We need a new feeder cell: one bay of the indoor, open-busbar 10 kV switchboards that small utilities and factories keep in brick substations. The boards stand against a wall, so crews work from the front only, and they want to see for themselves that a circuit is isolated before anyone touches the cable. Reckon on 400 a year at a works cost of about €8,000, control gear included.

It joins existing rows, so the body is 800 wide, 1100 deep and 2000 high (all mm). Eight M10 bolts a side tie it to the next cell, 35 from the front and back edges, at heights 150, 900, 1100 and 1850. The row has three 50 x 8 copper busbars: one flat, centred 335 from the back at height 2136, and two on edge, 167 from the back at 2250 and 2450. Each joins ours with two M12 bolts, 31 and 71 in from our side. Above 2 m we may overhang the aisle by 200. The cable comes up from a trench; its lugs and the station earth's are M12. Old floors limit us to 450 kg. Ratings: 1000 A, 12 kV class (42 kV for a minute, 75 kV impulse), 20 kA for 1 s with a 51 kA peak, up to 40 °C. Control supply is 220 V, but a fault must still be cleared when that is lost. Nothing worked by hand may need over 250 N. Switch positions must take padlocks, the cable room mustn't open until the cable is earthed, doors open at least 90 degrees, and fingers stay out from the front (IP2X).

We're an ordinary switchgear works: machine shop, presses, welding, sheet metal, coil winding, busbar work and paint. Founders, forges, moulders, resin casters, platers, ceramic and spring makers are all within reach.

**Design reasoning**

**What a fault and a crew ask of the cell**

At 51 kA, two busbars 200 mm apart push each other with 2e-7 × 51 000² / 0.2 = 2600 N/m. Over the 0.7 m between supports that is 1820 N, so I design for 2000 N. In air I aim for 120 mm from bare live metal to earth and 130 mm between phases. A hand load of 250 N must not damage any drive.

**Where the current runs**

1. *Fixed breaker between two visible gaps.* A withdrawable truck also isolates, but it adds rails, shutters and six sliding contact clusters, and its front would take the place of the control boxes. The cost aim decides for a fixed breaker with a disconnector on each side. Both disconnectors share bearing plates, cranks, contacts and post insulators.

2. *Bus disconnector on the roof.* Above the breaker's top bar only about 430 mm is left under the top rails. Laid flat, the disconnector stands about 425 mm high with its blades open, and needs 120 mm of air on top. It therefore goes on a wedge on the roof, next to the busbars. Its open earthing blades reach about 44 mm past the body's front, so a screen stands 153 mm out. The breaker sits on a shelf at mid-height. Current transformers and line disconnector follow down the back to the cable.

3. *Pole pitch 200.* Bars 50 wide then have about 150 mm between them. On the line side an outer 40 mm terminal ends at x = 220 and the drive rod's face is at 341, which leaves 121 mm. A pitch of 250 would leave 71.

**A frame that needs no paint**

4. *Folded 2 mm galvanised sheet, riveted.* A welded frame of 50 x 50 x 5 angle needs about 19 m at 3.8 kg/m, some 72 kg. That is no lighter than folded posts and rails, and it still needs coating and separate fronts for the handles. Riveting burns off no zinc. Sheet accounts for an estimated 165 kg of the cell's 380 kg; at 3 mm it would add about 80 kg and break the 450 kg limit. Side faces have flush rivets, because the next cell bolts against them.

5. *Uprights that pass through the top rail.* The middle busbar puts about 800 N backwards on each upright, 250 mm above the roof: 200 N m. The upright reaches down the full 100 mm of the rail, so the couple there is 2 kN instead of a bending load on the roof sheet.

**Carrying 1000 A and surviving 20 kA**

6. *Copper.* Bars of 50 x 8 carry 1000 / 400 = 2.5 A/mm². Twin blades of 40 x 5 carry the same, and 3.1 across their 8.1 holes. The fixed contacts, 40 x 8, carry 4.3 beside their 11 mm bolt hole. Disc springs press the blades on hinge and contact.

7. *Earth path.* Braids and cable are 120 mm², bars 25 x 5: 20 000 / 120 = 167 A/mm² for 1 s. A 25 x 3 bar would carry 267 and heat 2.8 times as much as one of 25 x 5. The path ends on a tinned face with an M12 bolt outside the near front post.

8. *Insulators.* Cast epoxy posts are 130 mm high. The three under the cable links also hold capacitive taps, so the voltage indicator needs no supply.

**Breaking the fault**

9. *Vacuum poles with magnetic latches.* A spring mechanism with a charging motor needs gears, latches and regular care. Here each pole has one coil, one ring magnet and two springs. The contacts open 6 mm and the armature travels 3 mm more to load them. The contact spring gives 1820 N closed, against an estimated blow-off of 1160 N at 51 kA. With the 330 N opening spring the latch must hold 2150 N. Magnet and core faces give 2440 mm² at 1.1 T and 1820 mm² at 1.4 T, about 2600 N. A shaft with levers on both sides of every armature keeps the poles together.

10. *Tripping without 220 V.* Relay and breaker controller can both run on the protection cores of the two current transformers.

**Making the wrong order impossible**

11. *Handles.* Four handles swing 140 degrees on the front posts. 250 N on a knob 225 mm from the pivot is 56 N m, or 2.6 kN at the 22 mm crank, and more near the ends of the swing; I estimate up to 5 kN in a rod. The longest rod, 22 x 4 tube about 1200 mm between pins, buckles at about 14 kN. Its 14 mm bore is also the core hole for the M16 adjusting stud.

12. *Interlocks.* A disconnector handle is blocked until a lever is lifted, and that lever trips the breaker through a cable. Bars between main and earthing shafts stop one while the other is closed. A bolt holds the cable door until the line earthing drive has lifted it 26.3 of its 27.6 mm. A catch then keeps the earth on while the door is open.

**How it is made**

- Frame, boxes and roof: laser cut and folded from galvanised sheet. Doors and screen: mild steel, powder coated.
- Disconnector frames and levered shafts: mild and structural steel, welded, then zinc plated.
- Bars: flat copper, bent, drilled and tinned. Blades and contacts: cut copper, silvered.
- Posts, bushings and transformer bodies: epoxy gelled under pressure round their metal. 18 posts a cell, 7200 a year, pay for moulds.
- Pole housings: moulded polycarbonate, 1200 of each half a year, with draft and even walls.
- Bought: relay, meters, controller, switches, arresters, hinges, latches, terminals, flexibles, braids and fasteners.

**Order of assembly**

1. Rivet the near side frame, add cross rails and earth bar, then the far side frame.
2. Fit boxes, shelf and beams.
3. Fit roof, uprights and wedge, then transformers, arresters and post insulators.
4. Build both disconnectors and the breaker on the bench; put the disconnectors in.
5. Fit drives and rods, set their travel at the index discs and studs, and slide the breaker in.
6. Bolt in the bars without forcing them.
7. Hang and wire the doors, then add the screen with its pane.
8. On site, anchor the cell, join the busbars and hang the earth-fault transformer in the trench.

**Check against the brief**

- Body, bolt pattern and busbar ends: met, with 800 x 1100 x 2000, coupling holes 35 from the edges at the four heights, and busbar holes 31 and 71 in. The handles stand about 100 mm in front of the body, and 205 mm when swung over; the buyer has still to say whether the aisle has room for that below 2 m. M12 lugs for cable and earth: met, by 13 mm holes and an M12 bolt.
- Overhang: met, 158 of 200 mm with the rivet tails.
- Mass: met on the estimate of 380 kg; to be weighed.
- 1000 A at 40 °C: to be tested; I estimate 900 W of losses.
- 42 kV and 75 kV: to be tested. Round the post insulators, bolt heads and frame come within 106 to 115 mm in a straight line, short of my 120. Those places need lower heads or insulating caps, not yet drawn.
- 20 kA and 51 kA: to be tested. At a bolt hole the earth bar has only 70 mm², and not every hole has a second bar lapped on it. That makes 286 A/mm², so the bare holes must get a lapped piece, or a bar 35 wide, which leaves 120 mm².
- Clearing a fault without 220 V: to be tested, once the least current that feeds relay and controller is worked out; an earth fault may give too little.
- Hand force: to be tested; the estimate is 225 N for earthing.
- Padlocks: met, through 8 mm holes at both ends of each handle's swing.
- Seeing the isolation: blades show through the screen and, from a crouch, the cable door's window; to be tried with a crew.
- Cable room shut until earthed: missed for the panel behind the relay door, met for the cable door, once the rod is set so that the earthing blades are on their tongues before it comes free. That happens only in the last 1.3 mm of lift, so play in the drive could keep the door shut; it has to be added up before release. The lamp hatch on the near front post opens onto the room too, so its screws go in from inside, and a new bulb waits until the cable is earthed. The bolt senses the line earth alone, and no partition parts the cable room from the breaker. Opening the bus disconnector first stays the operator's duty. To take that off him, the door needs a second lock, whose key comes free only while the bus earthing handle is locked in its earthed position, and stays in the door until that is shut. The panel behind the relay door opens onto the same room and is held by screws alone; it needs a lock whose key comes only from the open cable door, stays in the panel while that is off, and is needed to shut the door. Bus and line side are then earthed before the panel opens, and stay so until it is back. Where these locks sit, and what their bolts hold, has still to be worked out.
- Doors: met, 100 degrees, but with little to spare on the relay door: while the bus earthing handle is swung over, the energy meter touches its knob a few degrees past 90.
- IP2X: to be tried with a test finger, which is 12 mm thick. The screen's 20 mm holes alone would admit it, so a clear pane is riveted behind them, like the cable door's. So would the 24 mm handle slots, but at both ends of the swing the handles' 6 mm plates stand in them and leave 9 mm on each side. The plates have only a notch for the blocker's bolt.
- Front-only work: missed for changing the breaker or a transformer, to be tried for the rest. Routine service goes through a 420 x 430 opening behind the relay door, but the complete breaker goes in from the side, and the transformers' bolts have their heads behind the panel that carries them. The breaker must come apart into pieces that pass the opening, and the transformers must be bolted from the front; both have to be worked out.
- Cost: not costed; a priced parts list must be set against the €8,000. The fixed breaker, unpainted riveted frame and shared disconnector parts serve it.

The model that follows still lacks the key locks, the lower heads or caps round the post insulators, the lapped pieces or wider bar in the earth path, and a breaker and transformers that can be changed from the front. Each of them holds up its release.

design.py (build123d, millimetres) builds the pieces and their assembly, and ends with product, the parts list, where each made piece names the folder of its shop programs. Its other words: bodies: what moves as one, the first standing still; joins: how the copies of a body hold; joints: a tree, each at 0 in the pose drawn; stops: copies that meet at the end of a range; loops: pins that close a linkage; couples: gears, screws, belts and cables; followers: pushed along until they touch; springs: their two ends; cables: drawn only; order: each copy with the way it comes from, and how far; show: about six seconds of the product at work; stands: false if it is held, hung or bolted down; mounted: what a wall, door or bench holds; slings: cloth or cord fast to two bodies; yearly: how many are made in a year; spec: the ratings, loads, sizes and flows of such a product; drives: what moves each axis; tools: tool points with their payload; harnesses: wires and cables with their ends, holds and runs, cut to length; fills: oil, gas, sand, potting or vacuum in a vessel, not drawn. Part 1 of 10:

FILE: design.py
"""Feeder cell for a 10 kV, 1000 A switchboard: riveted frame, two disconnectors with earthing blades, vacuum breaker.

x runs across the cell, y from its back to its front, z up from its base. "Near" is the side at -x, "far" that at +x.
"""

from math import acos, asin, atan2, copysign, cos, degrees, dist, radians, sin, sqrt, tan

from build123d import *


def polar(radius, angle, centre=(0, 0)):
    return centre[0] + radius * cos(radians(angle)), centre[1] + radius * sin(radians(angle))


def heading(a, b):
    return degrees(atan2(b[1] - a[1], b[0] - a[0]))


def swung(point, angle):
    return polar(dist((0, 0), point), heading((0, 0), point) + angle)


def row(count, pitch, middle=0):
    return [middle + (k - (count - 1) / 2) * pitch for k in range(count)]


def grid(us, vs):
    return [(u, v) for u in us for v in vs]


def both(*values):
    return [side * v for v in values for side in SIDES]


def added(a, b):
    return a[0] + b[0], a[1] + b[1]


# Cell
WIDTH, DEPTH, HEIGHT = 800, 1100, 2000
HALF = WIDTH / 2
TRENCH = 264  # the cable cleat hangs so far below the base
PITCH = 200
POLES = (-PITCH, 0, PITCH)
SIDES = (-1, 1)
T = 2  # body sheet, and its inner bend radius

# Fasteners
RIVET_D, RIVET_HOLE = 4.8, 4.9
RIVET_SINK = 7.6  # the side faces have flush rivets, since the next cell is bolted against them
CLINCH_HOLE = 6.4  # M5
COARSE = {4: 0.7, 5: 0.8, 6: 1, 8: 1.25, 10: 1.5, 12: 1.75, 16: 2}
CLEAR = {4: 4.5, 5: 5.5, 6: 6.6, 8: 9, 10: 11, 12: 13}
CORE_HOLE = {4: 3.3, 5: 4.2, 6: 5, 8: 6.8, 10: 8.5, 12: 10.2, 16: 14}
DRILL_POINT = 0.3  # of a drill's diameter
WELD_PLAY, EDGE = 0.3, -0.5  # round a bar that is welded into a cut hole; the chamfer on turned edges
HEXAGON = {4: (7, 2.8, 3.2), 6: (10, 4, 5.2), 8: (13, 5.3, 6.8), 10: (16, 6.4, 8.4), 12: (18, 7.5, 10.8)}  # flats, head, nut
FLANGED = {5: (8, 11.8, 5), 6: (10, 14.2, 6), 8: (13, 17.9, 8), 10: (15, 21.8, 10), 12: (16, 26, 12)}  # flats, flange, height
CONE_WASHERS = {8: (18, 2), 10: (23, 2.5), 12: (29, 3)}  # DIN 6796: outside, thickness
CONE_WASHER_T, LUG_T, HEAVY_LUG_T = CONE_WASHERS[10][1], 1, 4

# Posts and rails
FRONT_POST_W, FRONT_POST_D, FRONT_RETURN, GUSSET_TAB = 135, 200, 23, 32
REBATE_D, REBATE_LIP = 20, 15  # the doors shut on this lip
REAR_POST_W, REAR_POST_D, REAR_RETURN, REAR_LEDGE = 98, 68, 33, 40
RAIL_H, SIDE_FLANGE, CROSS_FLANGE, SILL_FLANGE = 100, 30, 35, 100
RAIL_Z = (50, 1000, 1950)  # middles
BASE_TOP, DECK, CEILING = RAIL_Z[0] + RAIL_H / 2, RAIL_Z[1] + RAIL_H / 2, RAIL_Z[2] - RAIL_H / 2
RAIL_ROW = 35  # rivet rows above and below a rail's middle
CROSS_HALF, INSIDE_HALF = HALF - 5, HALF - 34  # cross rails; what hangs between the side rails
CROSS_RIVETS_X, REAR_RIVETS_Y, FRONT_RIVETS_Y = (381, 346, 311), (19, 54), (1081, 1011, 941)
SPARE_HOLES_Y = (88, 157, 217, 879)
FLANGE_HOLES_X, FLANGE_HOLES_Y = 383, range(135, 871, 15)
CROSS_FLANGE_HOLE = 18  # from the cell's back or front
COUPLING_HOLE, COUPLING_EDGE, COUPLING_Z = 11, 35, (150, 900, 1100, 1850)  # square, for M10 coach bolts to the next cell
PANEL_HOLES_Z = (225, 825, 1175, 1775)
SIDE_WINDOWS = ((1018, 1580, 110), (1018, 1180, 110), (1028, 671, 90))  # y, z, wide
SIDE_WINDOW_H = 140
LADDER_Y, LADDER_Z = 22, row(14, 70, HEIGHT / 2)
GUSSET, GUSSET_RIVET = 40, 30
ANCHOR_X = 245  # M12
LIFT_Y, LIFT_D, LIFT_L, LIFT_THREAD = (233, 976), 22, RAIL_H - 2 * T - 0.2, 26  # sockets in the top side rails take four eye bolts M12 for the crane's spreader; the rear slings rise between the busbar posts

# Members that carry the gear
HAT_Z, HAT_H, HAT_CROWN, HAT_D, HAT_ROW, HAT_BOLT_X = (580, 855), 90, 38, 37, 35, 380
LINE_BOLT_X = 252
SHELF_Y, SHELF_FLANGE, SHELF_RIVETS_Y, ROD_SLOT_Y = (505, 845), 42, (540, 810), 725
BEAM_Y, BEAM_W, BEAM_FLANGE, BEAM_HOLES_X, BEAM_HOLE_DROP = 420, 76, 19, row(25, 29), 11
PANEL_Z, PANEL_H, PANEL_FLANGE, PANEL_LIP = 1280, 250, 33, 14
PANEL_HALF, PANEL_BOLTS_Z = HALF - REAR_POST_W, LADDER_Z[9::3]
HANGER_X, HANGER_W, HANGER_FOOT, HANGER_SCREWS_X = -87, 202, -231, BEAM_HOLES_X[6:13:6]
RING_Z, RING_BOLT_X = -198, 40
CLEAT_X, CLEAT_W = -135, 192
EARTH_BRACKETS_Y, EARTH_BRACKET_W, EARTH_BRACKET_H = (675, 825), 50, 31
TRUNK_W, TRUNK_H, TRUNK_Y, TRUNK_RIVETS_Y, TRUNK_HOLES_Y = 30, 53, (103, 893), SPARE_HOLES_Y[1::2], (185, 811)
TRUNK_TIES_Y, TIE_SLOT, TIE_SLOT_PITCH = row(4, 210, 500), (3, 6), 10  # the conduits are tied up under its top

# Roof and screen
UPRIGHT_X, UPRIGHT_W, UPRIGHT_D, UPRIGHT_H, UPRIGHT_FOOT_X, UPRIGHT_RIVET_Z = 349, 94, 33, 500, 20, 13
BUSBAR_Z, ROOF_BAR_Y = (2250, 2450), 335
ROOF_FRONT, ROOF_RIVETS_Y = 610, (270, 390, 555)
TILT = 10
BUS_Y, BUS_Z = 863, 2061  # where the bushings' axes meet the slope
WEDGE_HALF, WEDGE_BACK, WEDGE_FOOT, WEDGE_SKIRT = 310, 575, 25, 24
WEDGE_RIVETS_X, CHEEK_HOLES = (-270, -90, 90, 270), (-100, 80, 265)  # the latter up the slope
CHEEK_RIVETS, WEDGE_SPARE_HOLES = CHEEK_HOLES[::2], grid(both(296), (24, 72)) + grid(both(281), [72])  # the latter in its back, from the roof
BUS_BOLT_X, BUS_BOLTS = 292, (-40, 225)
SCREEN_BACK, SCREEN_FRONT, SCREEN_H, SCREEN_FLANGE = 1038, 1253, 502, 25
MESH_HOLE, MESH_X, MESH_Z = 20, row(25, 30), row(14, 30, 265)
SCREEN_PANE_W, SCREEN_PANE_H, SCREEN_PANE_Z = 756, 454, 265  # keeps fingers out of the mesh
SCREEN_PANE_RIVETS = grid(row(4, 240), row(2, SCREEN_PANE_H - 20, SCREEN_PANE_Z))
FRONT_RIVETS_X = (-200, 0, 200)

# Relay box and terminal box
BOX_HALF, BOX_BACK, BOX_KNEE, BOX_LEAN, BOX_LAP = 276, 850, 1590, 30, 66
BOX_RIVET_X, BOX_SCREWS_Z, BOX_RIVET_Z, BOX_SLOPE_RIVETS = 226, (1110, 1460), 1565, (50, 290)
SIGHT_Z, SIGHT_W, SIGHT_H, SIGHT_RIVETS = 1284, 282, 36, [(x, z) for x in (-153, 153) for z in (1238, 1360)]
BOX_RAIL_UP, BOX_RAIL_X, BOX_RAIL_RIVETS = 120, 85, both(64)  # the terminals stand so far up the leaning back
BOX_SPARE_HOLES, LOOM_TIE_Z = grid(both(64), [1511]), 1571
BOX_OPENING, BOX_PANEL_LAP = (1105, 1535), 15  # the way to breaker and transformers from the front, shut by a screwed panel that carries no wire
DUCT_BACK, DUCT_FLOOR, DUCT_HALF, TRANSOM = 882, 600, 390, 24
TERMINAL_RAILS_Z, TERMINAL_RAIL_HOLES = (684, 821), row(7, 123)
TERMINAL_DUCTS_Z, TERMINAL_DUCT_RIVETS, TERMINAL_SPARE_HOLES = {"Terminal duct": 752, "Field duct": 890}, both(297), both(60)
WIRE_PORT, WIRE_PORT_D = (-200, 940), 40  # through the relay box's floor
GROMMET_HOLE, FLOOR_PORT, BACK_PORT = 20, (-280, 1040), (50, 1072)  # (x, y) for the door switch's cable, (x, z) for the breaker's

# Post insulators: cast epoxy on an earthed insert and a live electrode, whose round head spreads the field
POST_H, POST_D, PROUD = 130, 75, 1  # the metal stands proud, so that bars and lugs don't bear on the resin
INSERTS = {5: (10, 20, 8), 8: (14, 20, 14), 10: (17, 28, 21), 12: (22, 35, 26)}  # thread: outer diameter, length, depth of thread
INSERT_R = 2  # rounds an insert's inner end, where the field is strongest
RED_CORE, RED_SHEDS, RED_SHED_D, RED_RIB_D = 72, row(5, 23, 71), 94, 82
BROWN_CORE, BROWN_SHEDS, BROWN_SHED_D, BROWN_SCREWS = 71, row(5, 23, 72), 92, 18
ELECTRODE_NECK, ELECTRODE_R, ELECTRODE_D, ELECTRODE_L = 9, 8, 30, 38
BUSBAR_SEAT_D, BUSBAR_HEAD_D = 56, 64  # of the busbar posts' electrodes

# The cable posts are capacitive dividers of 15 pF: the electrode's stem hangs in a screen, whose tap feeds the voltage indicator
TAP_Z = 12
DIVIDER_SEAT_D, DIVIDER_D, DIVIDER_HEAD, DIVIDER_STEM_D, DIVIDER_L = 52, 60, 32, 16, 80
PICKUP_D, PICKUP_T, PICKUP_Z, PICKUP_HOLE, PICKUP_HOLES_Z = 40, 1, (4, 84), 10.1, row(3, 19, 52)

# Current transformers, 1000/5 A. Their y runs from the panel; their z from between the two primary pads
CT_Z, CT_W, CT_L, CT_H = 1308, 148, 237, 225
CT_BOLTS = [(x, z + 12) for x in (-55, 55) for z in (-47.5, 47.5)]  # M12 on 110 x 95
CT_PAD_HOLES, CT_TERMINALS_X = (37, 62), row(8, 17)
CT_LEDGE, CT_TERMINALS_Y, TERMINAL_PROUD = 99, 20, 6
PRIMARY_W, PRIMARY_T, PRIMARY_R, PRIMARY_HALF, PAD_GAP, LEAD_D, LEAD_BEND = 40, 10, 12, 92, 28, 2.5, 4
CT_CORE_Y, CT_CORES_Z = 118, (-26, 26)  # one to meter, one to protect
CORE_OUT, CORE_BORE, CORE_H, WINDING_T, CORE_FOOT_W, SPLICE_W, SPLICE_L = 110, 76, 30, 5, 6, 56, 4
RING_W, RING_H, RING_REACH, RING_BORE = 160, 66, 124, 70
RING_CORE_OUT, RING_CORE_BORE, RING_TERMINALS_Y = 134, 96, (-92, -78)
ARRESTER_Y, ARRESTER_H, ARRESTER_D, ARRESTER_SHEDS, ARRESTER_SHED_D = 800, 150, 50, row(6, 26, 71), 78
ARRESTER_THREAD, ARRESTER_LUG_Y = 22, 528  # its insulated lead ends on a link, far from earthed sheet

# Disconnectors. Their y runs from the frame's seat toward the blades, their z from the hinge insulators to the fixed contacts
LINE_Y, LINE_Z = REAR_POST_D + HAT_D, HAT_Z[0]
FRAME_T, FRAME_H, LINE_WALL, BUS_WALL = 4, 50, 230, 275
POST_TOP, POST_SPAN = FRAME_H + POST_H, 268
SHAFT_D, SHAFT_Y, MAIN_SHAFT_Z = 20, 28, 100
SHAFT_SEAT, BEARING_PLAY = 24, 0.1
LINE_EARTH_Z, BUS_EARTH_Z = -68, -117
BEARING_T, BEARING_SCREWS, COLLAR_D, COLLAR_W = 6, 27, 40, 14
CRANK, CRANK_T, CRANK_SWING, CRANK_BOSS = 60, 4, 85, 34
CRANK_LEAN, CRANK_NOSE, HINGE_END = 5, 22, 15  # swung open, the cranks keep 120 from the copper at the hinges
CRANK_ROD_D, CRANK_ROD_HOLE, CRANK_HOLE = 12, 12.1, 12.3  # its holes in the links, and in the cranks, which are welded on singly
LINK_T, LINK_PLAY = 20, 0.3
CONTACT_W, TERMINAL_W, TONGUE_T = 30, 40, 6
BLADE_Y, BLADE_W, BLADE_T, BLADE_END = 218, 40, 5, 256
BLADE_PIVOT, BLADE_TIE = 12, 212
BLADE_PINS = {"bus": 96, "line": 86}  # the line blades swing further, to stand 150 clear of the arrester links too
BOLT_HOLE, HINGE_COUNTERBORE, HINGE_SEAT = 8.1, 23.5, BLADE_Y - 16  # the blades turn on M8 bolts
JAW_Z, TERMINAL_END, TERMINAL_HOLES = 242, 380, (335, 360)
TAIL_Y, TAIL_HOLES = 237, (-75, -100)
EARTH_BLADE_L, EARTH_BLADE_W, EARTH_BLADE_T, EARTH_PAD_T = 160, 35, 4, 2
TONGUE_W, TONGUE_TIP, TONGUE_KNEE, TONGUE_FLAT = 26, (10, -38), (24.4, -23), 1  # widths, and places from the earthing shaft
EARTH_TIE, TIE_DISCS, TIE_PACK_H = 140, 9, 7.65  # so far from the shaft a screw and disc springs, 9 high when free, draw each pair of blades together: 410 N on a pad
BUSHING_END, BUSHING_FLANGE_D, BUSHING_FLANGE_T, BUSHING_BOLT_X = -158, 120, 14, 49
BUSHING_BOSS_W, BUSHING_BOSS_H = 21, 24  # bolted from below into inserts, so that no earthed head stands near the tongue
SLITS, SLIT_W = [(-PITCH / 2, 24), (PITCH / 2, -24)], 4  # from hole to hole, so that no steel closes round one phase
STEM_D, TAB_T, TAB_ROOT, TAB_END, TAB_HOLES = 28, 12, BUSHING_END - 4, -243, (-203, -228)
DISC_D, DISC_BORE, DISC_PIN_R, DISC_HOLES, HUB_D, HUB_L = 70, SHAFT_D + 0.05, 27, 12, 36, 20
CROSS_PIN_D, CROSS_PIN_L, MAIN_CROSS_PIN = 6, 35, 45  # degrees; the earthing shafts' cross pins lie along y
LOCK_FLATS, LOCK_BAR_W = 14, 52  # on the earthing shafts, for the interlock bar
SPACER_D, SPACER_BORE, JAW_BITE = 14, 8.5, 0.4  # the spacer is short by the bite, so that the springs press on the contact
PACK_DISCS, PACK_H = 5, 3  # the springs at hinge and jaw: 4.5 high when free, so that they have 1.5 in hand for wear

# Bars
BAR_W, BAR_T, BAR_R, LAP_STAGGER = 50, 8, 10, 10
BAR_SHIFTS = dict.fromkeys(("Transformer tail", "Arrester link"), (TERMINAL_W - BAR_W) / 2)  # flush with their terminals on the side of the line rods
BAR_END_HOLE, BAR_END_PITCH = 13.5, 40  # bar end 50: the two bolts on each insulator also clamp the fishplate to the next cell
BUSBAR_HALF, BAR_ENDS_X = UPRIGHT_X + BAR_END_PITCH, both(*row(2, BAR_END_PITCH, UPRIGHT_X))

# Earthing circuit: copper of 120 mm2 and more on M10 bolts, from both earthing shafts to the terminal outside the near front post; 20 kA for 1 s are 167 A/mm2
EARTH_BAR_W, EARTH_BAR_T, EARTH_BAR_R, EARTH_BAR_X, EARTH_BAR_Z = 25, 5, 6, -343, 23
EARTH_LAP_Z, EARTH_ROOF_Y, EARTH_TIES_Y = (515, HAT_Z[0] - HAT_ROW), 108, row(3, 120, 450)
EARTH_TERMINAL_W, EARTH_TERMINAL_Z, EARTH_TERMINAL_LAP = 40, 56, 1045  # it comes out through a slot, and takes the station's lug M12 on its own tinned face
EARTH_SLOT_Z, EARTH_SLOT = EARTH_BAR_Z + EARTH_BAR_T + 2.5, (EARTH_TERMINAL_W + 2, 12)
CABLE_LUG_L, CABLE_LUG_D = 55, 19.5  # from the bolt to the mouth of the barrel, on the cable that earths the bus disconnector
BRAIDS = {"line": (-265, FRAME_T), "bus": (252, 0)}  # x, and y of the seat of the fixed end
BRAID_Z, BRAID_LOOP, BRAID_R = -HAT_ROW - LINE_EARTH_Z, 48, 12  # from the shaft to the fixed end's bolt, and to the end of the slack

# Position switches: z runs from the face that carries one to its plunger, x from the plunger along the case
SWITCH_X, SWITCH_W, SWITCH_H, SWITCH_SCREWS = (-5, 41), 18, 22, (14, 34)
SWITCH_TIP, SWITCH_TRAVEL = 27, 3  # pressed, as drawn
DOOR_SWITCH_AT, DOOR_SWITCH_RIVET_Y = (-190, 560), 1055  # x, z of the cable door's plunger

# Hand drives. Their y runs from the post's face, their z from the handle's pivot; the lower ones are turned over
DRIVE_X, DRIVE_Z = 340, (1570, 1150)  # main blades, earthing blades
PLATE_T, LAYER = 6, 6.3  # levers, and their spacing side by side
PIN_D, PIN_HOLE, PIN_HEAD_D = 7.9, 8, 12
HANDLE_D, HANDLE_THREAD, LEVER_HUB_D, PIVOT_HOLE, LOCK_HOLE = 14, 17, 18, 12.1, 6.1
HANDLE_Y, HANDLE_L, HANDLE_SWING, HANDLE_R, LOCK_R = 40, 225, 140, 52, 42  # swung over, the knobs keep 30 from the blocker and from each other
PADLOCK, PADLOCK_HOLE = (19, -11), 8  # from the pivot; a long shackle passes both cheeks and the plate at either end of the swing
HANDLE_CRANK = polar(22, 160)
CHEEK_X, CHEEK_T, CHEEK_H, CHEEK_OUT = 20, 4, 90, 68  # the lock pin, pulled, stands 1 clear of the handle's plate
DRIVE_BOLTS = [(x, z) for x in (-38, 38) for z in (-30, 30)]
DRIVE_SLOT, DRIVE_SLOT_W = (-38, 46), 24
BACKING_W, BACKING_H, BACKING_T = 96, 128, 8  # a welded frame in each post carries both rockers, and keeps the rods' moments off the sheet
WEB_X, WEB_T, WEB_HOLE, WEB_EDGE, WEB_PORT = 23.5, 4, 12.5, 17, 44
ROCKER_W, ROCKER_BOSS, ROCKER_HUB_D, DRIVE_LINK_W, DRIVE_LINK_BOW, DRIVE_SWITCH_X = 24, 42, 24, 22, 14, 2 * LAYER + 1
FAR_PIVOT, LINK_ARM = (-105, -46), polar(70, 107)
ROCKERS = {  # pivot, the link's arm, the rod's arm, z of the position switch that the tail presses
    "bus": ((-79, 70), polar(70, 270), polar(59, 177), 110),
    "bus earth": ((-45, -46), LINK_ARM, polar(65, 200), -90),
    "line": (FAR_PIVOT, LINK_ARM, polar(60, 152), -90),
    "line earth": (FAR_PIVOT, LINK_ARM, polar(64, 247), -90),
}
ROD_D, ROD_WALL, ROD_LAP, HOOK_W = 22, 4, 35, 38  # 245 N on a handle put up to 5 kN into its rod
HOOKS = {"Rod hook": (45, 20, 125), "Rod crook": (55, 36, 185)}  # the knee, the tube's offset from the pin, length
EYE_L, EYE_W, STUD_D, STUD_L, STUD_LAP, STUD_THREAD = 48, 28, 16, 65, 20, 40  # the eye sets the rod's length by 6 either way
ROD_TUBES = {"Bus rod": 306, "Bus earth rod": 655, "Line rod": 1050, "Line earth rod": 950}
ROD_OUT = 5.5  # tube and stud are welded so far outboard of hook and eye, and so keep 120 from live metal

# Blockers: the lever trips the breaker through a cable, and lets the bolt out of the handle above it. Their y runs from the post's face, their z from the pivot
BLOCKER_Z, BLOCKER_ENDS, BLOCKER_OUT, BLOCKER_PIVOT, BLOCKER_L = 1370, (-60, 128), 56, (36, 0), 100
BLOCKER_T, BLOCKER_W, BLOCKER_WALL, BLOCKER_PLAY, BLOCKER_GRIP = 8, 16, 4, 0.2, (62, 80)  # the grip's mouth, and the end of the lever in it
BLOCKER_COVER_SCREWS, GRIP_PIN_D, GRIP_PIN = [(12, -48), (46, 58), (8, 118)], 4, (0, -78)
BLOCKER_SCREWS, BLOCKER_THREAD, BLOCKER_CABLE, BLOCKER_BACK, BLOCKER_LUG_W = grid([-2], (-38, 100)), 9.5, -18, 6, 14
BLOCKER_NOSE, BOLT_Y, BOLT_TOP, BOLT_FOOT_H, BOLT_SPRING_L = polar(22, 85), (13.5, 25.5), 161, 10, 50  # the nose rests past its dead centre

# Bowden cables: each sheath ends in the socket of an adjuster. A blocker's wire slides in a swivel on its cam and pulls it by a nipple, so that it stays still while the other blocker is worked
BOWDEN_WIRE, BOWDEN_SHEATH, BOWDEN_BORE, THIN_NUT_H = 2, 5, 2.5, 3
ADJUSTER_THREAD, ADJUSTER_SEAT, ADJUSTER_HEAD, ADJUSTER_OUT = 22, 4, 12, 14  # lengths from its shoulder, which stands so far off the sheet
SWIVEL_D, SWIVEL_H, SWIVEL_GRIP, NIPPLE_D, NIPPLE_L = 9, 7, 5.2, 6, 5

# The cable door is barred until the line is earthed: a bar on the earthing rocker holds a bolt in the door's keeper
DOOR_BAR_W, DOOR_BOLT_AT, DOOR_BOLT_L = 28, (1040, 530), 110
DOOR_BAR_FREE = 26.3  # of the bar's 27.6 of lift: only then does the bolt clear the hook, with the pads well onto their tongues
DOOR_ARM = DOOR_BOLT_AT[0] - DEPTH - FAR_PIVOT[0], 13
DOOR_BAR_X, KEEPER_X, KEEPER_T = DRIVE_X - 3 * LAYER, 240, 4

# As the door opens a catch falls under the lifted bar, and the earth can't be taken off until the keeper has pushed it back. Its y and z run from its pivot
CATCH_AT, CATCH_SWING, CATCH_BOLT, CATCH_BOSS, CATCH_HEAD = (1028, 450), 25, (33, 29), 14, (-6, 17)
CATCH_TOP = DOOR_BOLT_AT[1] - DOOR_BAR_W / 2 + DOOR_BAR_FREE - 0.5 - CATCH_AT[1]  # it can fall whenever the door is free
CATCH_WALL, CATCH_SCREWS = DEPTH - T - CATCH_AT[0], grid([32], (-70, 0))

# Vacuum breaker, drawn closed. Its z runs from the shelf
BREAKER_Y, BREAKER_Z = 635, DECK + T
BASE_L, BASE_W, BASE_H, BASE_T, BASE_LIP, COVER_T, COVER_FLANGE = 544, 198, 92, 3, 26, 6, 30
STOP_SCREW_X, STOP_SCREW_Y = 11, 82
STOP_SCREWS, STOP_FEET = ([(hand * side * STOP_SCREW_X, side * STOP_SCREW_Y) for side in SIDES] for hand in (1, -1))
BREAKER_FEET = [(x + u, v) for x in both(PITCH) for u, v in STOP_FEET]  # M6, through the lips into the outer armature stops
STOP_HEADS = [(x + u, v) for x in POLES for u, v in STOP_SCREWS]
BREAKER_PORT = BACK_PORT[0], 64  # (x, z) of its cable
COVER_PLAY = 1.5  # the covers hang from the roof, and stand so far clear of the lips
COVER_SCREW_X, COVER_SCREW_Y, TROUGH_RIVETS = 252, 75, [(-100, 70), (100, 70)]
GAP, WIPE = 6, 3
TRIP_CAM, NIPPLE_HOLE, CABLE_PORTS = 22, 5, [(-100, 30), (100, 30)]
LATCH_HEEL, LATCH_HEEL_D, LATCH_NOSE, LATCH_NOSE_D = polar(4, 150), 28, polar(25, 160), 8  # the heel breaks the latches at 2 mm a radian; the nose then holds the poles open
CUTOUT_X, TRIP_WIRE, TRIP_COIL_R, TRIP_COILS, TRIP_PITCH, TRIP_HOOK_R, TRIP_HOOK_L = -125, 2, 10, 10, 2.3, 3, 11
MAGNET_D, POLE_FACE, ARMATURE_H, POCKET_D, POCKET = 100, 47, 23, 39, (36, 84)
COIL_BORE, COIL_D, COIL_TOP, STATOR_SCREW_R, MAGNET_H = 62, 83, 77, 36, 6
STATOR_NECK_D, STATOR_STEP_D, STATOR_SINK, STATOR_RELIEF, POLE_RING_D, POLE_RING_T = 20, 91, 11.4, 6.5, 94, 5  # the stator's screws are flush under an insulating ring, 122 below live metal
MAGNET_SEAT = POLE_FACE - MAGNET_H - 0.2  # the armature's core strikes the stator, not its magnet
ROD_COLLAR_Z, SHIM_T = 79, 1  # the shim on the rod's upper shoulder is picked, from 0.1 to 2, to set the wipe
ARMATURE_BORE, ROD_BUSH_D, ROD_BUSH_L, ROD_COLLAR_D, ROD_COLLAR_T, ROD_STUDS, FORK_PIN_D, FORK_PIN_DEPTH = 12, 14, 12, 28, 3, (13, 17), 8, 18
BOBBIN_T, LEAD_SLOT, LEAD_Z, BREAKER_SHAFT_D, LEVER_BOSS, LEVER_T, SIGNAL_X = 1.2, 10, 60, 16, 24, 5, 115
SHAFTS_Y, SHAFTS_Z, FORK_X, FORK_PIN_Z = 70, 46, MAGNET_D / 2 + 3.5, 35  # synchronising shaft behind, trip shaft in front; a lever on each side of an armature keeps it square
POLE_D, NECK_D, DOME_D, POLE_WALL = 120, 108, 88, 4
POLE_SHOULDER, POLE_FLOOR, POLE_JOINT, POLE_TOP = 200, 224, 285, 406
POLE_SCREWS, POLE_SCREW_D, POLE_SCREW_DEPTH, POLE_FOOT_H, FLUTE = [polar(55.5, 45 + 90 * k) for k in range(4)], 4.8, 23, 26, 36  # a fault pulls 2.5 kN on a screw; blind holes cover the earthed tips
JOINT_SCREWS, JOINT_SCREW_D, LUG_D, LUG_H, LOWER_LUG_H = POLE_SCREWS, 4.2, 8, 12, 22
STATOR_SCREWS = [polar(STATOR_SCREW_R, 45 + 90 * k) for k in range(4)]
PORT_Z, PORT_D, PORT_REACH, STEM_PORT_D, CAP_STRETCH = 236, 56, 68, 34, 1
PULL_ROD_D, PULL_ROD, PULL_ROD_SHEDS = 35, (110, 182), (119, 140, 168)
PALM_T, PALM_HOLES, PALM_SCREW_Y, FLEX_SCREW_Y, FLEX_PORT_D = 10, (-88, -113), 38, 19, 21
FLEX_TOP, FLEX_T, FLEX_BACKING = 268, 5, 8
STEM_BOLT, STEM_BOLT_D, STEM_BOLT_HEAD_D, STEM_BOLT_FLATS = (216, 249), 16, 20, 17  # z of its foot and of its head, which clamps the flexible
BOTTLE_D, BOTTLE_BORE, BOTTLE, CAP_T, CONTACT_Z, CONTACT_D, CONTACT_T = 66, 58, (304, 361), 2, 340, 40, 6
MOVING_STEM_D, FIXED_STEM_D = 24, 22  # 1000 A are 3 A/mm2 round the stud's thread, and 3.3 on the silvered end face
STEM_HEAD_D, STEM_THREAD, SPIGOT_D, BRAZE_GAP, POLE_THREAD = 32, 18, 8, 0.05, 22
GUIDE_D, GUIDE_L, GUIDE_FLATS, GUIDE_CORNER, GUIDE_PLAY = 30, 16, 21, 3, 0.3  # flats on the moving stem and in its guide keep twist off the bellows
STEM_TOP_D, STEM_TOP_FLATS, STEM_LEDGE = 26, 22, POLE_TOP - 6  # flats key the fixed stem in the housing
STEM_FLANGE_D, STEM_FLANGE = 46, STEM_LEDGE - 4  # its rim bears on a ledge in the housing's sleeve, so that the roof isn't bent
STEM_TOP, STEM_WASHER_D, STEM_WASHER_T = POLE_TOP + 1.6, 34, 2  # the bar bears on copper only; a rubber washer holds the stem up on its ledge
JACKET_T, JACKET_FOOT = 3.5, 288.5  # silicone from the guide to the flange makes the way through the air across the open pole over 120 long
BELLOWS_D, BELLOWS_BORE, BELLOWS_TOP, BELLOWS_CAP_D = 36, 26, 330, 38
HOOD_T, HOOD_L = 1, 16  # round the bellows
SHIELD_T, SHIELD_D, SHIELD, SHIELD_COLLAR_D, BOTTLE_RIB = 1.5, 56, (319, 352), 57.4, (333, 337)  # it floats on a rib of the ceramic, 6.5 from each contact and 9 from the lid
ROOF_RIBS, ROOF_RIB_T, ROOF_RIB_FOOT, ROOF_SLEEVE_D = 12, 2.4, 370, STEM_FLANGE_D + 1.6  # ribs and a sleeve under the roof take the contact force to the wall
LUG_RIB_T, LUG_RIB_H, LUG_RIB_OFF = 2.6, 50, 6.5  # a rib on each side of a lug

# Cable links
CABLE_LUG_Y, CABLE_LUG_Z = 542, 278
DROP_LEVEL, DROP_Y, ARRESTER_BAR_Z = 1790, 586, 884

# Doors. Their y runs from the outer face, their x and z are the cell's
DOOR_GAP = 3
DOOR_HALF = HALF - FRONT_POST_W - DOOR_GAP
DOORS = {"Cable door": (103, 573), "Terminal door": (605, 947), "Relay door": (1057, 1893)}
HINGES_Z = {"Cable door": (170, 505), "Terminal door": (660, 890), "Relay door": (1100, 1800)}
LATCHES_Z = {"Cable door": (205, 471), "Terminal door": (776,), "Relay door": (1180, 1850)}
HINGE_X, HINGE_LEAF, HINGE_RIVET_X, HINGE_RIVET_Z, DOOR_SWING = -DOOR_HALF - DOOR_GAP / 2, 6, 13.5, 17, 100
LATCH_X, LATCH_GRIP, LATCH_END = 228, 23, 26
DEVICE_HOLE = 22.5  # 22 mm hole
WINDOW_Z, WINDOW_MESH, WINDOW_HOLE, WINDOW_RIVET_X = 467, [(x, z) for x in row(13, 18) for z in row(6, 18)], 15.5, 130
PULL_X, PULL_Z, PULL_SPAN = 220, 336, 120
EARTH_STUD_X, EARTH_STUD_UP = -195, 55
WALL_STUD_Y, WALL_STUD_UP = 1023, 115  # the other end of a door's earth lead

# Equipment on the front posts. The hatch carries the cable room's lamp; its screws go in from that room, so that a new bulb waits until the cable is earthed
HATCH_Z, HATCH_W, HATCH_H, HATCH_D, HATCH_SCREWS, BULB_UP, LAMP_SWITCH_UP = 345, 100, 170, 10, both(41), 42, -50
HATCH_OPENING, LAMP_SWITCH_CUTOUT, HOLDER_SCREWS, HOLDER_H, TAPPING_HOLE, HATCH_STUD = (66, 150), (19.2, 22), both(21), 50, 3.5, (-22, -8)
E27_D, E27_PITCH, E27_L = 26.3, 3.63, 23  # E27 cap
INDICATORS_Z, INDICATOR_CUTOUT, INDICATOR_SCREWS, INDICATOR_PROUD, INDICATOR_D = 860, (68, 33), both(41), 6, 45
SEMAPHORE_X, SEMAPHORE_D, SEMAPHORE_SEAT, SEMAPHORE_CABLE_Z = 355, 34, 25, 1000  # shows the breaker's state

VOLTMETER_AT, VOLTMETER_D, VOLTMETER_STUDS, VOLTMETER_POSTS = (-180, 1715), 80, [(0, -47), (0, 47)], [(22, 0), (-22, 0)]
AMMETER_AT, AMMETER_POSTS, AMMETER_CUTOUT = (-80, 1715), [(18, 18), (-18, -18)], 68  # cutout 68
COLUMNS_X = row(3, 72, 124)
LAMPS_Z, BUTTONS_Z, SWITCHES_Z = 1785, 1667, 1545
FLAG_RELAY_W, FLAG_RELAY_H = 38, 44
DOOR_RAIL_AT, DOOR_RAIL_L, DOOR_RAIL_RIVETS, MCB_W, MCB_X, END_STOP_W = (-125, 1550), 160, [(-70, 0), (70, 0)], 36, -142, 9.5
RECTIFIER_AT, SOCKET_AT, GROMMET_AT = (-226, 1545), (-15, 1385), (-130, 1168)
CONTROLLER_AT, CONTROLLER_SCREWS = (-152, 1310), [(x, z) for x in (-82, 82) for z in (-55, 55)]
CONTROLLER_PLUGS_X = (-44, -24, 3, 25, 41, 59)
TEST_BLOCK_AT, TEST_BLOCK_SCREWS = (-20, 1230), [(0, -108), (0, 108)]
RELAY_AT, RELAY_W, RELAY_H, RELAY_D, RELAY_STUDS = (135, 1270), 104, 210, 130, [(x, z) for x in (-45, 45) for z in (-113, 113)]
RELAY_PLUGS_Z, RELAY_PLUGS = row(6, 28, -10), 4  # coded plugs; the two rows above them are fixed screw terminals for the current circuits
CONDUIT_AT, CONDUIT_DEPTH, CONDUIT_D, CONDUIT_BRACKET_W = (-249, 1496), 56, 30, 16  # where the conduit is tied to the door
METER_AT, METER_SCREWS = (-20, 1215), [(-36, -97), (36, -97), (0, 97)]
DUCT_H, SLOT_W, SLOT_H, SLOT_PITCH, FINGER_ROOT = 40, 6.5, 24, 12, 9
DUCTS = {"Short duct": (25, 220), "Lamp duct": (25, 220), "Button duct": (25, 220), "Upright duct": (25, 330), "Wide duct": (40, 470), "Open duct": (40, 320),
         "Terminal duct": (25, 620), "Field duct": (25, 620)}
DOOR_DUCTS = {"Short duct": ((-127, 1630), 0), "Lamp duct": ((119, 1728), 0), "Button duct": ((119, 1604), 0), "Upright duct": ((-4, 1640), 90),
              "Wide duct": ((-2, 1454), 0), "Open duct": ((52, 1273), 90)}
RAIL_TERMINAL_W, RAIL_TERMINAL_H = 6.2, 48

# Wiring: its nets, and the groups of terminals on each rail from the near side on
SUPPLY, VOLTAGES, TAPS = ["L", "N", "PE"], ["UA", "UB", "UC"], ["tap A", "tap B", "tap C"]
METERING, PROTECTION, RESIDUAL = ["meter A", "meter C", "meter N", "meter A end"], ["relay A", "relay C", "relay N"], ["ring 1", "ring 2"]
COILS, SIGNALS, POSITION = ["coil 0", "coil 3"], ["plus", "closed", "open"], ["position 1", "position 2"]
PERMITS = {"bus earth switch": ["close 0", "close 1"], "door switch": ["close 1", "close 2"], "line earth switch": ["close 2", "close 3"],  # in series with the close button
           "line switch": ["close 3", "both in", "both out"], "bus switch": ["close 4", "both in", "both out"]}  # a two-way pair
PERMIT, CUTOUT = ["close 0", "close 4"], ["close 4", "close 5"]
SECONDARIES = {f"transformer {phase}": [f"relay {phase}", f"meter {phase}", "meter N", "relay N"] for phase in "AC"}
STAR = [("PE", "supply"), ("PE", "supply in"), ("PE", "lamp"), ("meter A end", "metering"), ("meter N", "metering"), ("relay N", "protection"),  # one clamp of the earthing block for each
        *grid(("meter N", "relay N"), SECONDARIES), ("ring 2", "residual"), ("ring 2", "ring"), ("PE", "supply out")]
FIELD_CABLES = {**PERMITS, **SECONDARIES, "star": STAR, "ring": RESIDUAL, "lamp": SUPPLY, "supply in": SUPPLY + VOLTAGES, "supply out": SUPPLY + VOLTAGES}
LINK_GROUPS = {"supply": SUPPLY, "voltages": VOLTAGES, "metering": METERING, "protection": PROTECTION, "residual": RESIDUAL, "permit": PERMIT}
BREAKER_GROUPS = {"cut-out": CUTOUT, "coils": COILS, "signals": SIGNALS + POSITION}
SHORTING_GROUPS = (*SECONDARIES, "ring")  # their slides short a transformer before its circuit is opened
UPPER_GROUPS = {"bus switch": -200, "bus earth switch": -150, "transformer A": -30, "transformer C": 60, "line earth switch": 150, "line switch": 200}  # their x
LOWER_GROUPS = {"supply in": -190, "lamp": -140, "door switch": -90, "star": 15, "ring": 105, "supply out": 190}
WIRE_LEVEL, TIE_MOUNT_W, TIE_MOUNT_H = 20, 20, 4.5  # wires run so far off their panel
RISER_X, BOX_RISERS_Y, POST_RISER_Y, RING_WIRES_Y = 340, (875, 915), 932, 440  # where bundles rise in terminal box, relay box and front posts

# ---------------------------------------------------------------- Features

CUT = Mode.SUBTRACT


def at_x(x):
    """Sketch plane for (y, z)."""
    return Plane.YZ.offset(x)


def at_y(y):
    """Sketch plane for (x, z)."""
    return Plane.XZ.offset(-y)


def at_z(z):
    """Sketch plane for (x, y)."""
    return Plane.XY.offset(z)


def onward(plane):
    """Features run from their plane along the positive axis."""
    return Vector(*map(abs, plane.z_dir))


def outline(plane, corners):
    """A closed outline through corners (u, v), or (u, v, radius) where they are rounded; a negative radius is a chamfer."""
    with BuildSketch(plane) as sketch:
        Polygon(*[c[:2] for c in corners], align=None)
        for corner in corners:
            if len(corner) == 3:
                (fillet if corner[2] > 0 else chamfer)(sketch.vertices().sort_by_distance((*corner[:2], 0))[0], abs(corner[2]))
    return sketch.sketch


def folded(path, t=T, radius=None):
    """Corners of the section of a folded strip, whose metal lies to the left of the path."""
    radius = radius or t
    ways = [heading(a, b) for a, b in zip(path, path[1:])]
    face, back = [path[0]], [polar(t, ways[0] + 90, path[0])]
    for corner, before, after in zip(path[1:], ways, ways[1:]):
        turn = (after - before + 180) % 360 - 180
        face.append((*corner, radius + t * (turn > 0)))
        back.append((*polar(t / cos(radians(turn / 2)), before + turn / 2 + 90, corner), radius + t * (turn < 0)))
    return [*face, path[-1], polar(t, ways[-1] + 90, path[-1]), *reversed(back)]


def bar_section(path, t=BAR_T, radius=BAR_R):
    """Corners of a bar that is bent along a centre line."""
    edge = [corner[:2] for corner in folded(path[::-1], t / 2)[len(path):]]
    return folded(edge, t, radius)


def prism(plane, corners, length, mode=Mode.ADD):
    extrude(outline(plane, corners), length, dir=onward(plane), mode=mode)


def prism_across(corners, half, mode=Mode.ADD):
    """A section in (y, z) from x = -half to half."""
    prism(at_x(-half), corners, 2 * half, mode)


def turned(profile, mode=Mode.ADD):
    """A profile in (radius, z) turned about the z axis."""
    revolve(outline(Plane.XZ, profile), Axis.Z, mode=mode)


def rounds(plane, spots, d, length, mode=Mode.ADD):
    with BuildSketch(plane) as sketch:
        with Locations(*spots):
            Circle(d / 2)
    extrude(sketch.sketch, length, dir=onward(plane), mode=mode)


def holes(plane, spots, d, depth=T):
    rounds(plane, spots, d, depth, CUT)


def sink(profile, points, out):
    """Cuts a turned profile, whose mouth lies at z = 0, into a face at each point."""
    with BuildPart(mode=Mode.PRIVATE) as room:
        turned(profile)
    add([Plane(point, z_dir=out) * room.part for point in points], mode=CUT)


def blind_threads(d, depth, points, out=(0, 0, 1)):
    """Tapped holes, with the core holes that run on beyond them."""
    r, end = CORE_HOLE[d] / 2, depth + 2 * COARSE[d]
    sink([(0, 0), (d / 2, 0), (d / 2, -depth), (r, -depth), (r, -end), (0, -end - DRILL_POINT * CORE_HOLE[d])], points, out)


def pads(plane, spots, wide, high, length, corner=0, mode=Mode.ADD):
    with BuildSketch(plane) as sketch:
        with Locations(*spots):
            RectangleRounded(wide, high, corner) if corner else Rectangle(wide, high)
    extrude(sketch.sketch, length, dir=onward(plane), mode=mode)


def windows(plane, spots, wide, high, depth=T, corner=0):
    pads(plane, spots, wide, high, depth, corner, CUT)


def block(xs, ys, zs, mode=Mode.ADD):
    pads(at_z(min(zs)), [(sum(xs) / 2, sum(ys) / 2)], abs(xs[1] - xs[0]), abs(ys[1] - ys[0]), abs(zs[1] - zs[0]), mode=mode)


def hexagon(z, flats, high, mode=Mode.ADD):
    prism(at_z(z), [polar(flats / 2 / cos(radians(30)), 60 * k) for k in range(6)], high, mode)


def flatted(z, d, flats, corner=0):
    """A round with two flats, which face along y."""
    with BuildSketch(at_z(z)) as sketch:
        Circle(d / 2)
        Rectangle(2 * d, flats, mode=Mode.INTERSECT)
        if corner:
            fillet([vertex for vertex in sketch.vertices() if abs(vertex.Y) > 1], corner)
    return sketch.sketch


def cut_flats(d, flats, zs):
    for side in SIDES:
        block(both(d), (side * flats / 2, side * d), zs, CUT)


def arms(plane, points, wide, t, mode=Mode.ADD):
    """A flat lever of one width along the points, round at each of them."""
    with BuildSketch(plane) as sketch:
        for a, b in zip(points, points[1:]):
            with Locations(((a[0] + b[0]) / 2, (a[1] + b[1]) / 2)):
                SlotCenterToCenter(dist(a, b), wide, rotation=heading(a, b))
    extrude(sketch.sketch, t, dir=onward(plane), mode=mode)


def tapered_arm(plane, root, root_d, tip, tip_d, t):
    """A flat lever that narrows from one round end to the other."""
    way, spread = heading(root, tip), degrees(acos((root_d - tip_d) / 2 / dist(root, tip)))
    with BuildSketch(plane) as sketch:
        with BuildLine():
            back = ThreePointArc(*[polar(root_d / 2, way + turn, root) for turn in (spread, 180, -spread)])
            nose = ThreePointArc(*[polar(tip_d / 2, way + turn, tip) for turn in (-spread, 0, spread)])
            Line(back @ 1, nose @ 0)
            Line(nose @ 1, back @ 0)
        make_face()
    extrude(sketch.sketch, t, dir=onward(plane))


def bent_wire(points, d, radius=0):
    with BuildLine() as path:
        FilletPolyline(*points, radius=radius) if radius else Line(*points)
    with BuildSketch(Plane(points[0], z_dir=Vector(points[1]) - points[0])) as section:
        Circle(d / 2)
    sweep(section.sketch, path.wire())


def tube(outer, bore, length):
    with BuildPart() as piece:
        turned([(bore / 2, 0), (outer / 2, 0), (outer / 2, length), (bore / 2, length)])
    return piece.part


def mirrored(other_hand):
    with BuildPart() as piece:
        add(other_hand)
        mirror(about=Plane.YZ, mode=Mode.REPLACE)
    return piece.part


MIDDLE = [(0, 0)]

# ---------------------------------------------------------------- Standard parts


def make_rivet(grip, flush=False):
    """Steel blind rivet, as set."""
    r, rim = RIVET_D / 2, RIVET_SINK / 2
    head = [(0, -1.4), (1.5, -1.4), (1.5, 0), (rim, 0), (r, r - rim)] if flush else [(0, 0.6), (1.5, 0.6), (1.5, 2), (3.4, 1.6), (5, 0.7), (5, 0), (r, 0)]
    with BuildPart() as rivet:
        turned([*head, (r, -grip), (3.5, -grip), (3.5, -grip - 2), (r, -grip - 5), (0, -grip - 5)])
    return rivet.part

def make_clinch_nut():
    with BuildPart() as nut:
        turned([(2.5, -0.9), (CLINCH_HOLE / 2, -0.9), (CLINCH_HOLE / 2, 0), (4.35, 0), (4.35, 2), (2.5, 2)])
    return nut.part


def make_flange_bolt(d, length):
    flats, flange, high = FLANGED[d]
    with BuildPart() as bolt:
        turned([(0, -length), (d / 2, -length), (d / 2, 0), (flange / 2, 0), (flange / 2, 0.15 * d), (0, 0.5 * d)])
        hexagon(0, flats, high)
    return bolt.part


def make_flange_nut(d):
    flats, flange, high = FLANGED[d]
    with BuildPart() as nut:
        turned([(0, 0), (flange / 2, 0), (flange / 2, 0.15 * d), (0, 0.5 * d)])
        hexagon(0, flats, high)
        holes(at_z(0), MIDDLE, d, high)
    return nut.part


def make_hex_bolt(d, length):
    with BuildPart() as bolt:
        rounds(at_z(-length), MIDDLE, d, length)
        hexagon(0, *HEXAGON[d][:2])
    return bolt.part


def make_nut(d, collar=0):
    """With a collar: a nylon-insert nut."""
    flats, _, high = HEXAGON[d]
    with BuildPart() as nut:
        hexagon(0, flats, high)
        if collar:
            rounds(at_z(high), MIDDLE, flats - 1, collar)
        holes(at_z(0), MIDDLE, d, high + collar)
    return nut.part


def cone_washer(d, bore):
    outside, t = CONE_WASHERS[d]
    turned([(bore / 2, 0), (outside / 2, 0), (outside / 2, t - 1), (HEXAGON[d][0] / 2, t), (bore / 2, t)])


def make_conical_washer():
    """Pressed flat."""
    return tube(CONE_WASHERS[10][0], 10.5, CONE_WASHER_T)


def make_combi_nut():
    with BuildPart() as nut:
        cone_washer(10, 10.5)
        add(Pos(0, 0, CONE_WASHER_T) * make_nut(10))
    return nut.part


def make_combi_bolt(d, length):
    with BuildPart() as bolt:
        cone_washer(d, 0)
        add(Pos(0, 0, CONE_WASHERS[d][1]) * make_hex_bolt(d, length))
    return bolt.part


def make_washer_screw(screw, outside, t):
    """Origin: under its captive washer."""
    with BuildPart() as both_parts:
        rounds(at_z(0), MIDDLE, outside, t)
        add(Pos(0, 0, t) * screw)
    return both_parts.part


def make_thin_nut(d, flats, high):
    with BuildPart() as nut:
        hexagon(0, flats, high)
        holes(at_z(0), MIDDLE, d, high)
    return nut.part


def make_cap_screw(d, length):
    head, key = {6: (10, 5), 10: (16, 8), 12: (18, 10)}[d]
    with BuildPart() as screw:
        turned([(0, -length), (d / 2, -length), (d / 2, 0), (head / 2, 0), (head / 2, d), (0, d)])
        hexagon(0.45 * d, key, d, CUT)
    return screw.part


def make_pan_screw(d, length):
    head, high = {4: (8, 3.1), 4.2: (8, 3.5), 4.8: (9.1, 3.7), 5: (9.5, 3.7), 6.3: (12, 5.2)}[d]
    with BuildPart() as screw:
        turned([(0, -length), (d / 2, -length), (d / 2, 0), (head / 2, 0), (head / 2, high, high / 2), (0, high)])
        windows(at_z(high / 2), MIDDLE, d, 1, high)
        windows(at_z(high / 2), MIDDLE, 1, d, high)
    return screw.part


def make_flush_screw(d, length):
    rim = 1.12 * d
    with BuildPart() as screw:
        turned([(0, -length), (d / 2, -length), (d / 2, d / 2 - rim), (rim, 0), (0, 0)])
        hexagon(-d / 2, 0.6 * d, d, CUT)
    return screw.part


def make_round_bar(d, start, end):
    with BuildPart() as bar:
        rounds(at_z(start), MIDDLE, d, end - start)
    return bar.part


def make_spring_pin(d, length):
    with BuildPart() as pin:
        add(tube(d, 0.6 * d, length))
        windows(at_z(0), [(0, -d / 2)], 0.12 * d, d, length)
    return pin.part


def disc_springs(outside, inside, t, count, high):
    """Discs in series; they stand into their nut or screw by what one of them is pressed."""
    pitch = (high + 0.3) / count
    with BuildPart() as pack:
        for k in range(count):
            (foot, head), low, top = (outside / 2, inside / 2)[::(-1) ** k], max(k * pitch - 0.05, 0), (k + 1) * pitch
            turned([(foot, low), (foot, low + t), (head, top), (head, top - t)])
    return pack.part


def make_disc_spring_pack():
    return disc_springs(16, 8.2, 0.4, PACK_DISCS, PACK_H)


def make_tie_spring_pack():
    return disc_springs(12.5, 6.2, 0.7, TIE_DISCS, TIE_PACK_H)


def make_e_clip(groove, outer, t):
    with BuildPart() as clip:
        rounds(at_z(0), MIDDLE, outer, t)
        holes(at_z(0), MIDDLE, groove, t)
        windows(at_z(0), [(outer / 2, 0)], outer, 0.85 * groove, t)
    return clip.part


# ---------------------------------------------------------------- Frame


def on_slope(up, above=0):
    """(y, z) of a point so far up the roof's slope from the bushings, and so far above it."""
    return polar(above, 90 - TILT, polar(up, 180 - TILT, (BUS_Y, BUS_Z)))


def slope_z(y):
    return BUS_Z + (BUS_Y - y) * tan(radians(TILT))


def zigzag(columns, z, first=1):
    """Every other hole of a joint is riveted; first: 1 if it begins in the upper row."""
    return [(u, z + first * RAIL_ROW * (-1) ** k) for k, u in enumerate(columns)]


FRONT_SINKS = [(0, y - DEPTH, z) for middle in RAIL_Z for y, z in zigzag(FRONT_RIVETS_Y, middle)]
REAR_SINKS = [(0, y, z - HEIGHT / 2) for middle in RAIL_Z for y, z in zigzag(REAR_RIVETS_Y, middle, -1)]


def countersinks(points):
    sink([(0, 0), (RIVET_SINK / 2, 0), (0, -RIVET_SINK / 2)], points, (-1, 0, 0))


tie_bridges = {name: [] for name in ("Floor beam", "Ring hanger", "Relay box", "Far box side", "Terminal box")}  # the wiring places them


def tie_slots(name):
    with Locations(*tie_bridges[name]), GridLocations(1, TIE_SLOT_PITCH, 1, 2):
        Box(*TIE_SLOT[::-1], 2 * T, mode=CUT)


def front_post(side, kind):
    """Drawn as the near hand. Origin: the outer front corner, on the floor."""
    wide, deep = FRONT_POST_W, FRONT_POST_D
    rows = [z + d for z in RAIL_Z for d in both(RAIL_ROW)]
    with BuildPart() as post:
        prism(at_z(0), folded([(wide + REBATE_LIP, -REBATE_D), (wide, -REBATE_D), (wide, 0), (0, 0), (0, -deep), (GUSSET_TAB, -deep)]), HEIGHT)
        for z in RAIL_Z:  # the rails pass here
            span = (z - RAIL_H / 2 - T, z + RAIL_H / 2 + T)
            block((wide - 5, wide + REBATE_LIP), (0, -2 * REBATE_D), span, CUT)
            block((0, GUSSET_TAB), (-deep, 5 - deep), span, CUT)
        for low, high in zip(RAIL_Z, RAIL_Z[1:]):  # the return is wide at the gussets only
            low, high, step = low + RAIL_H / 2 + GUSSET, high - RAIL_H / 2 - GUSSET, GUSSET_TAB - FRONT_RETURN
            prism(at_y(-deep), [(GUSSET_TAB, low), (GUSSET_TAB, high), (FRONT_RETURN, high - step), (FRONT_RETURN, low + step)], T, CUT)
        holes(at_x(0), grid([y - DEPTH for y in FRONT_RIVETS_Y], rows) + grid([12 - deep], PANEL_HOLES_Z), RIVET_HOLE)
        countersinks(FRONT_SINKS)
        windows(at_x(0), grid([-COUPLING_EDGE], COUPLING_Z), COUPLING_HOLE, COUPLING_HOLE)
        for y, z, w in SIDE_WINDOWS:
            windows(at_x(0), [(y - DEPTH, z)], w, SIDE_WINDOW_H)
        gussets = [z + d for z in RAIL_Z for d in both(RAIL_H / 2 + GUSSET_RIVET)][1:-1]
        holes(at_y(-deep), grid([HALF - FLANGE_HOLES_X], gussets), RIVET_HOLE)
        middle = HALF - DRIVE_X
        holes(at_y(-T), grid([HALF - x for x in CROSS_RIVETS_X], rows) + [(middle, DUCT_FLOOR - TRANSOM / 2)], RIVET_HOLE)
        for z, up, name in zip(DRIVE_Z, (1, -1), (kind, f"{kind} earth")):
            switch_z = ROCKERS[name][3]
            windows(at_y(-T), [(middle, z + up * sum(DRIVE_SLOT) / 2)], DRIVE_SLOT_W, DRIVE_SLOT[1] - DRIVE_SLOT[0], corner=2)
            holes(at_y(-T), [(middle + u, z + up * (v - LOCK_R / 2)) for u, v in DRIVE_BOLTS], CLEAR[8])
            holes(at_y(-T), [(middle - side * up * DRIVE_SWITCH_X, z + up * (switch_z + copysign(u, switch_z))) for u in SWITCH_SCREWS], CLEAR[4])
        holes(at_y(-T), [(middle - side * u, BLOCKER_Z + v) for u, v in BLOCKER_SCREWS], CLEAR[5])
        holes(at_y(-T), [(middle, BLOCKER_Z + BLOCKER_CABLE)], CLEAR[6])
    return post.part


def make_near_front_post():
    with BuildPart() as post:
        add(front_post(-1, "bus"))
        holes(at_y(-T), [(HALF + EARTH_BAR_X, EARTH_TERMINAL_Z)], CLEAR[12])
        windows(at_y(-T), [(HALF + EARTH_BAR_X, EARTH_SLOT_Z)], *EARTH_SLOT, corner=1)
        holes(at_y(-T), [(HALF + HINGE_X - HINGE_RIVET_X, z + d) for zs in HINGES_Z.values() for z in zs for d in both(HINGE_RIVET_Z)], RIVET_HOLE)
        for z, opening, screws, d in ((HATCH_Z, HATCH_OPENING, HATCH_SCREWS, CLEAR[5]), (INDICATORS_Z, INDICATOR_CUTOUT, INDICATOR_SCREWS, TAPPING_HOLE)):
            windows(at_y(-T), [(HALF - DRIVE_X, z)], *opening, corner=1)
            holes(at_y(-T), [(HALF - DRIVE_X + u, z) for u in screws], d)
    return post.part


def make_far_front_post():
    with BuildPart() as post:
        add(mirrored(front_post(1, "line")))
        holes(at_y(-T), [(SEMAPHORE_X - HALF, INDICATORS_Z)], DEVICE_HOLE)
        holes(at_y(-T), [(DOOR_BAR_X + LAYER + x - HALF, CATCH_AT[1] + z) for x, z in CATCH_SCREWS], CLEAR[10])
    return post.part
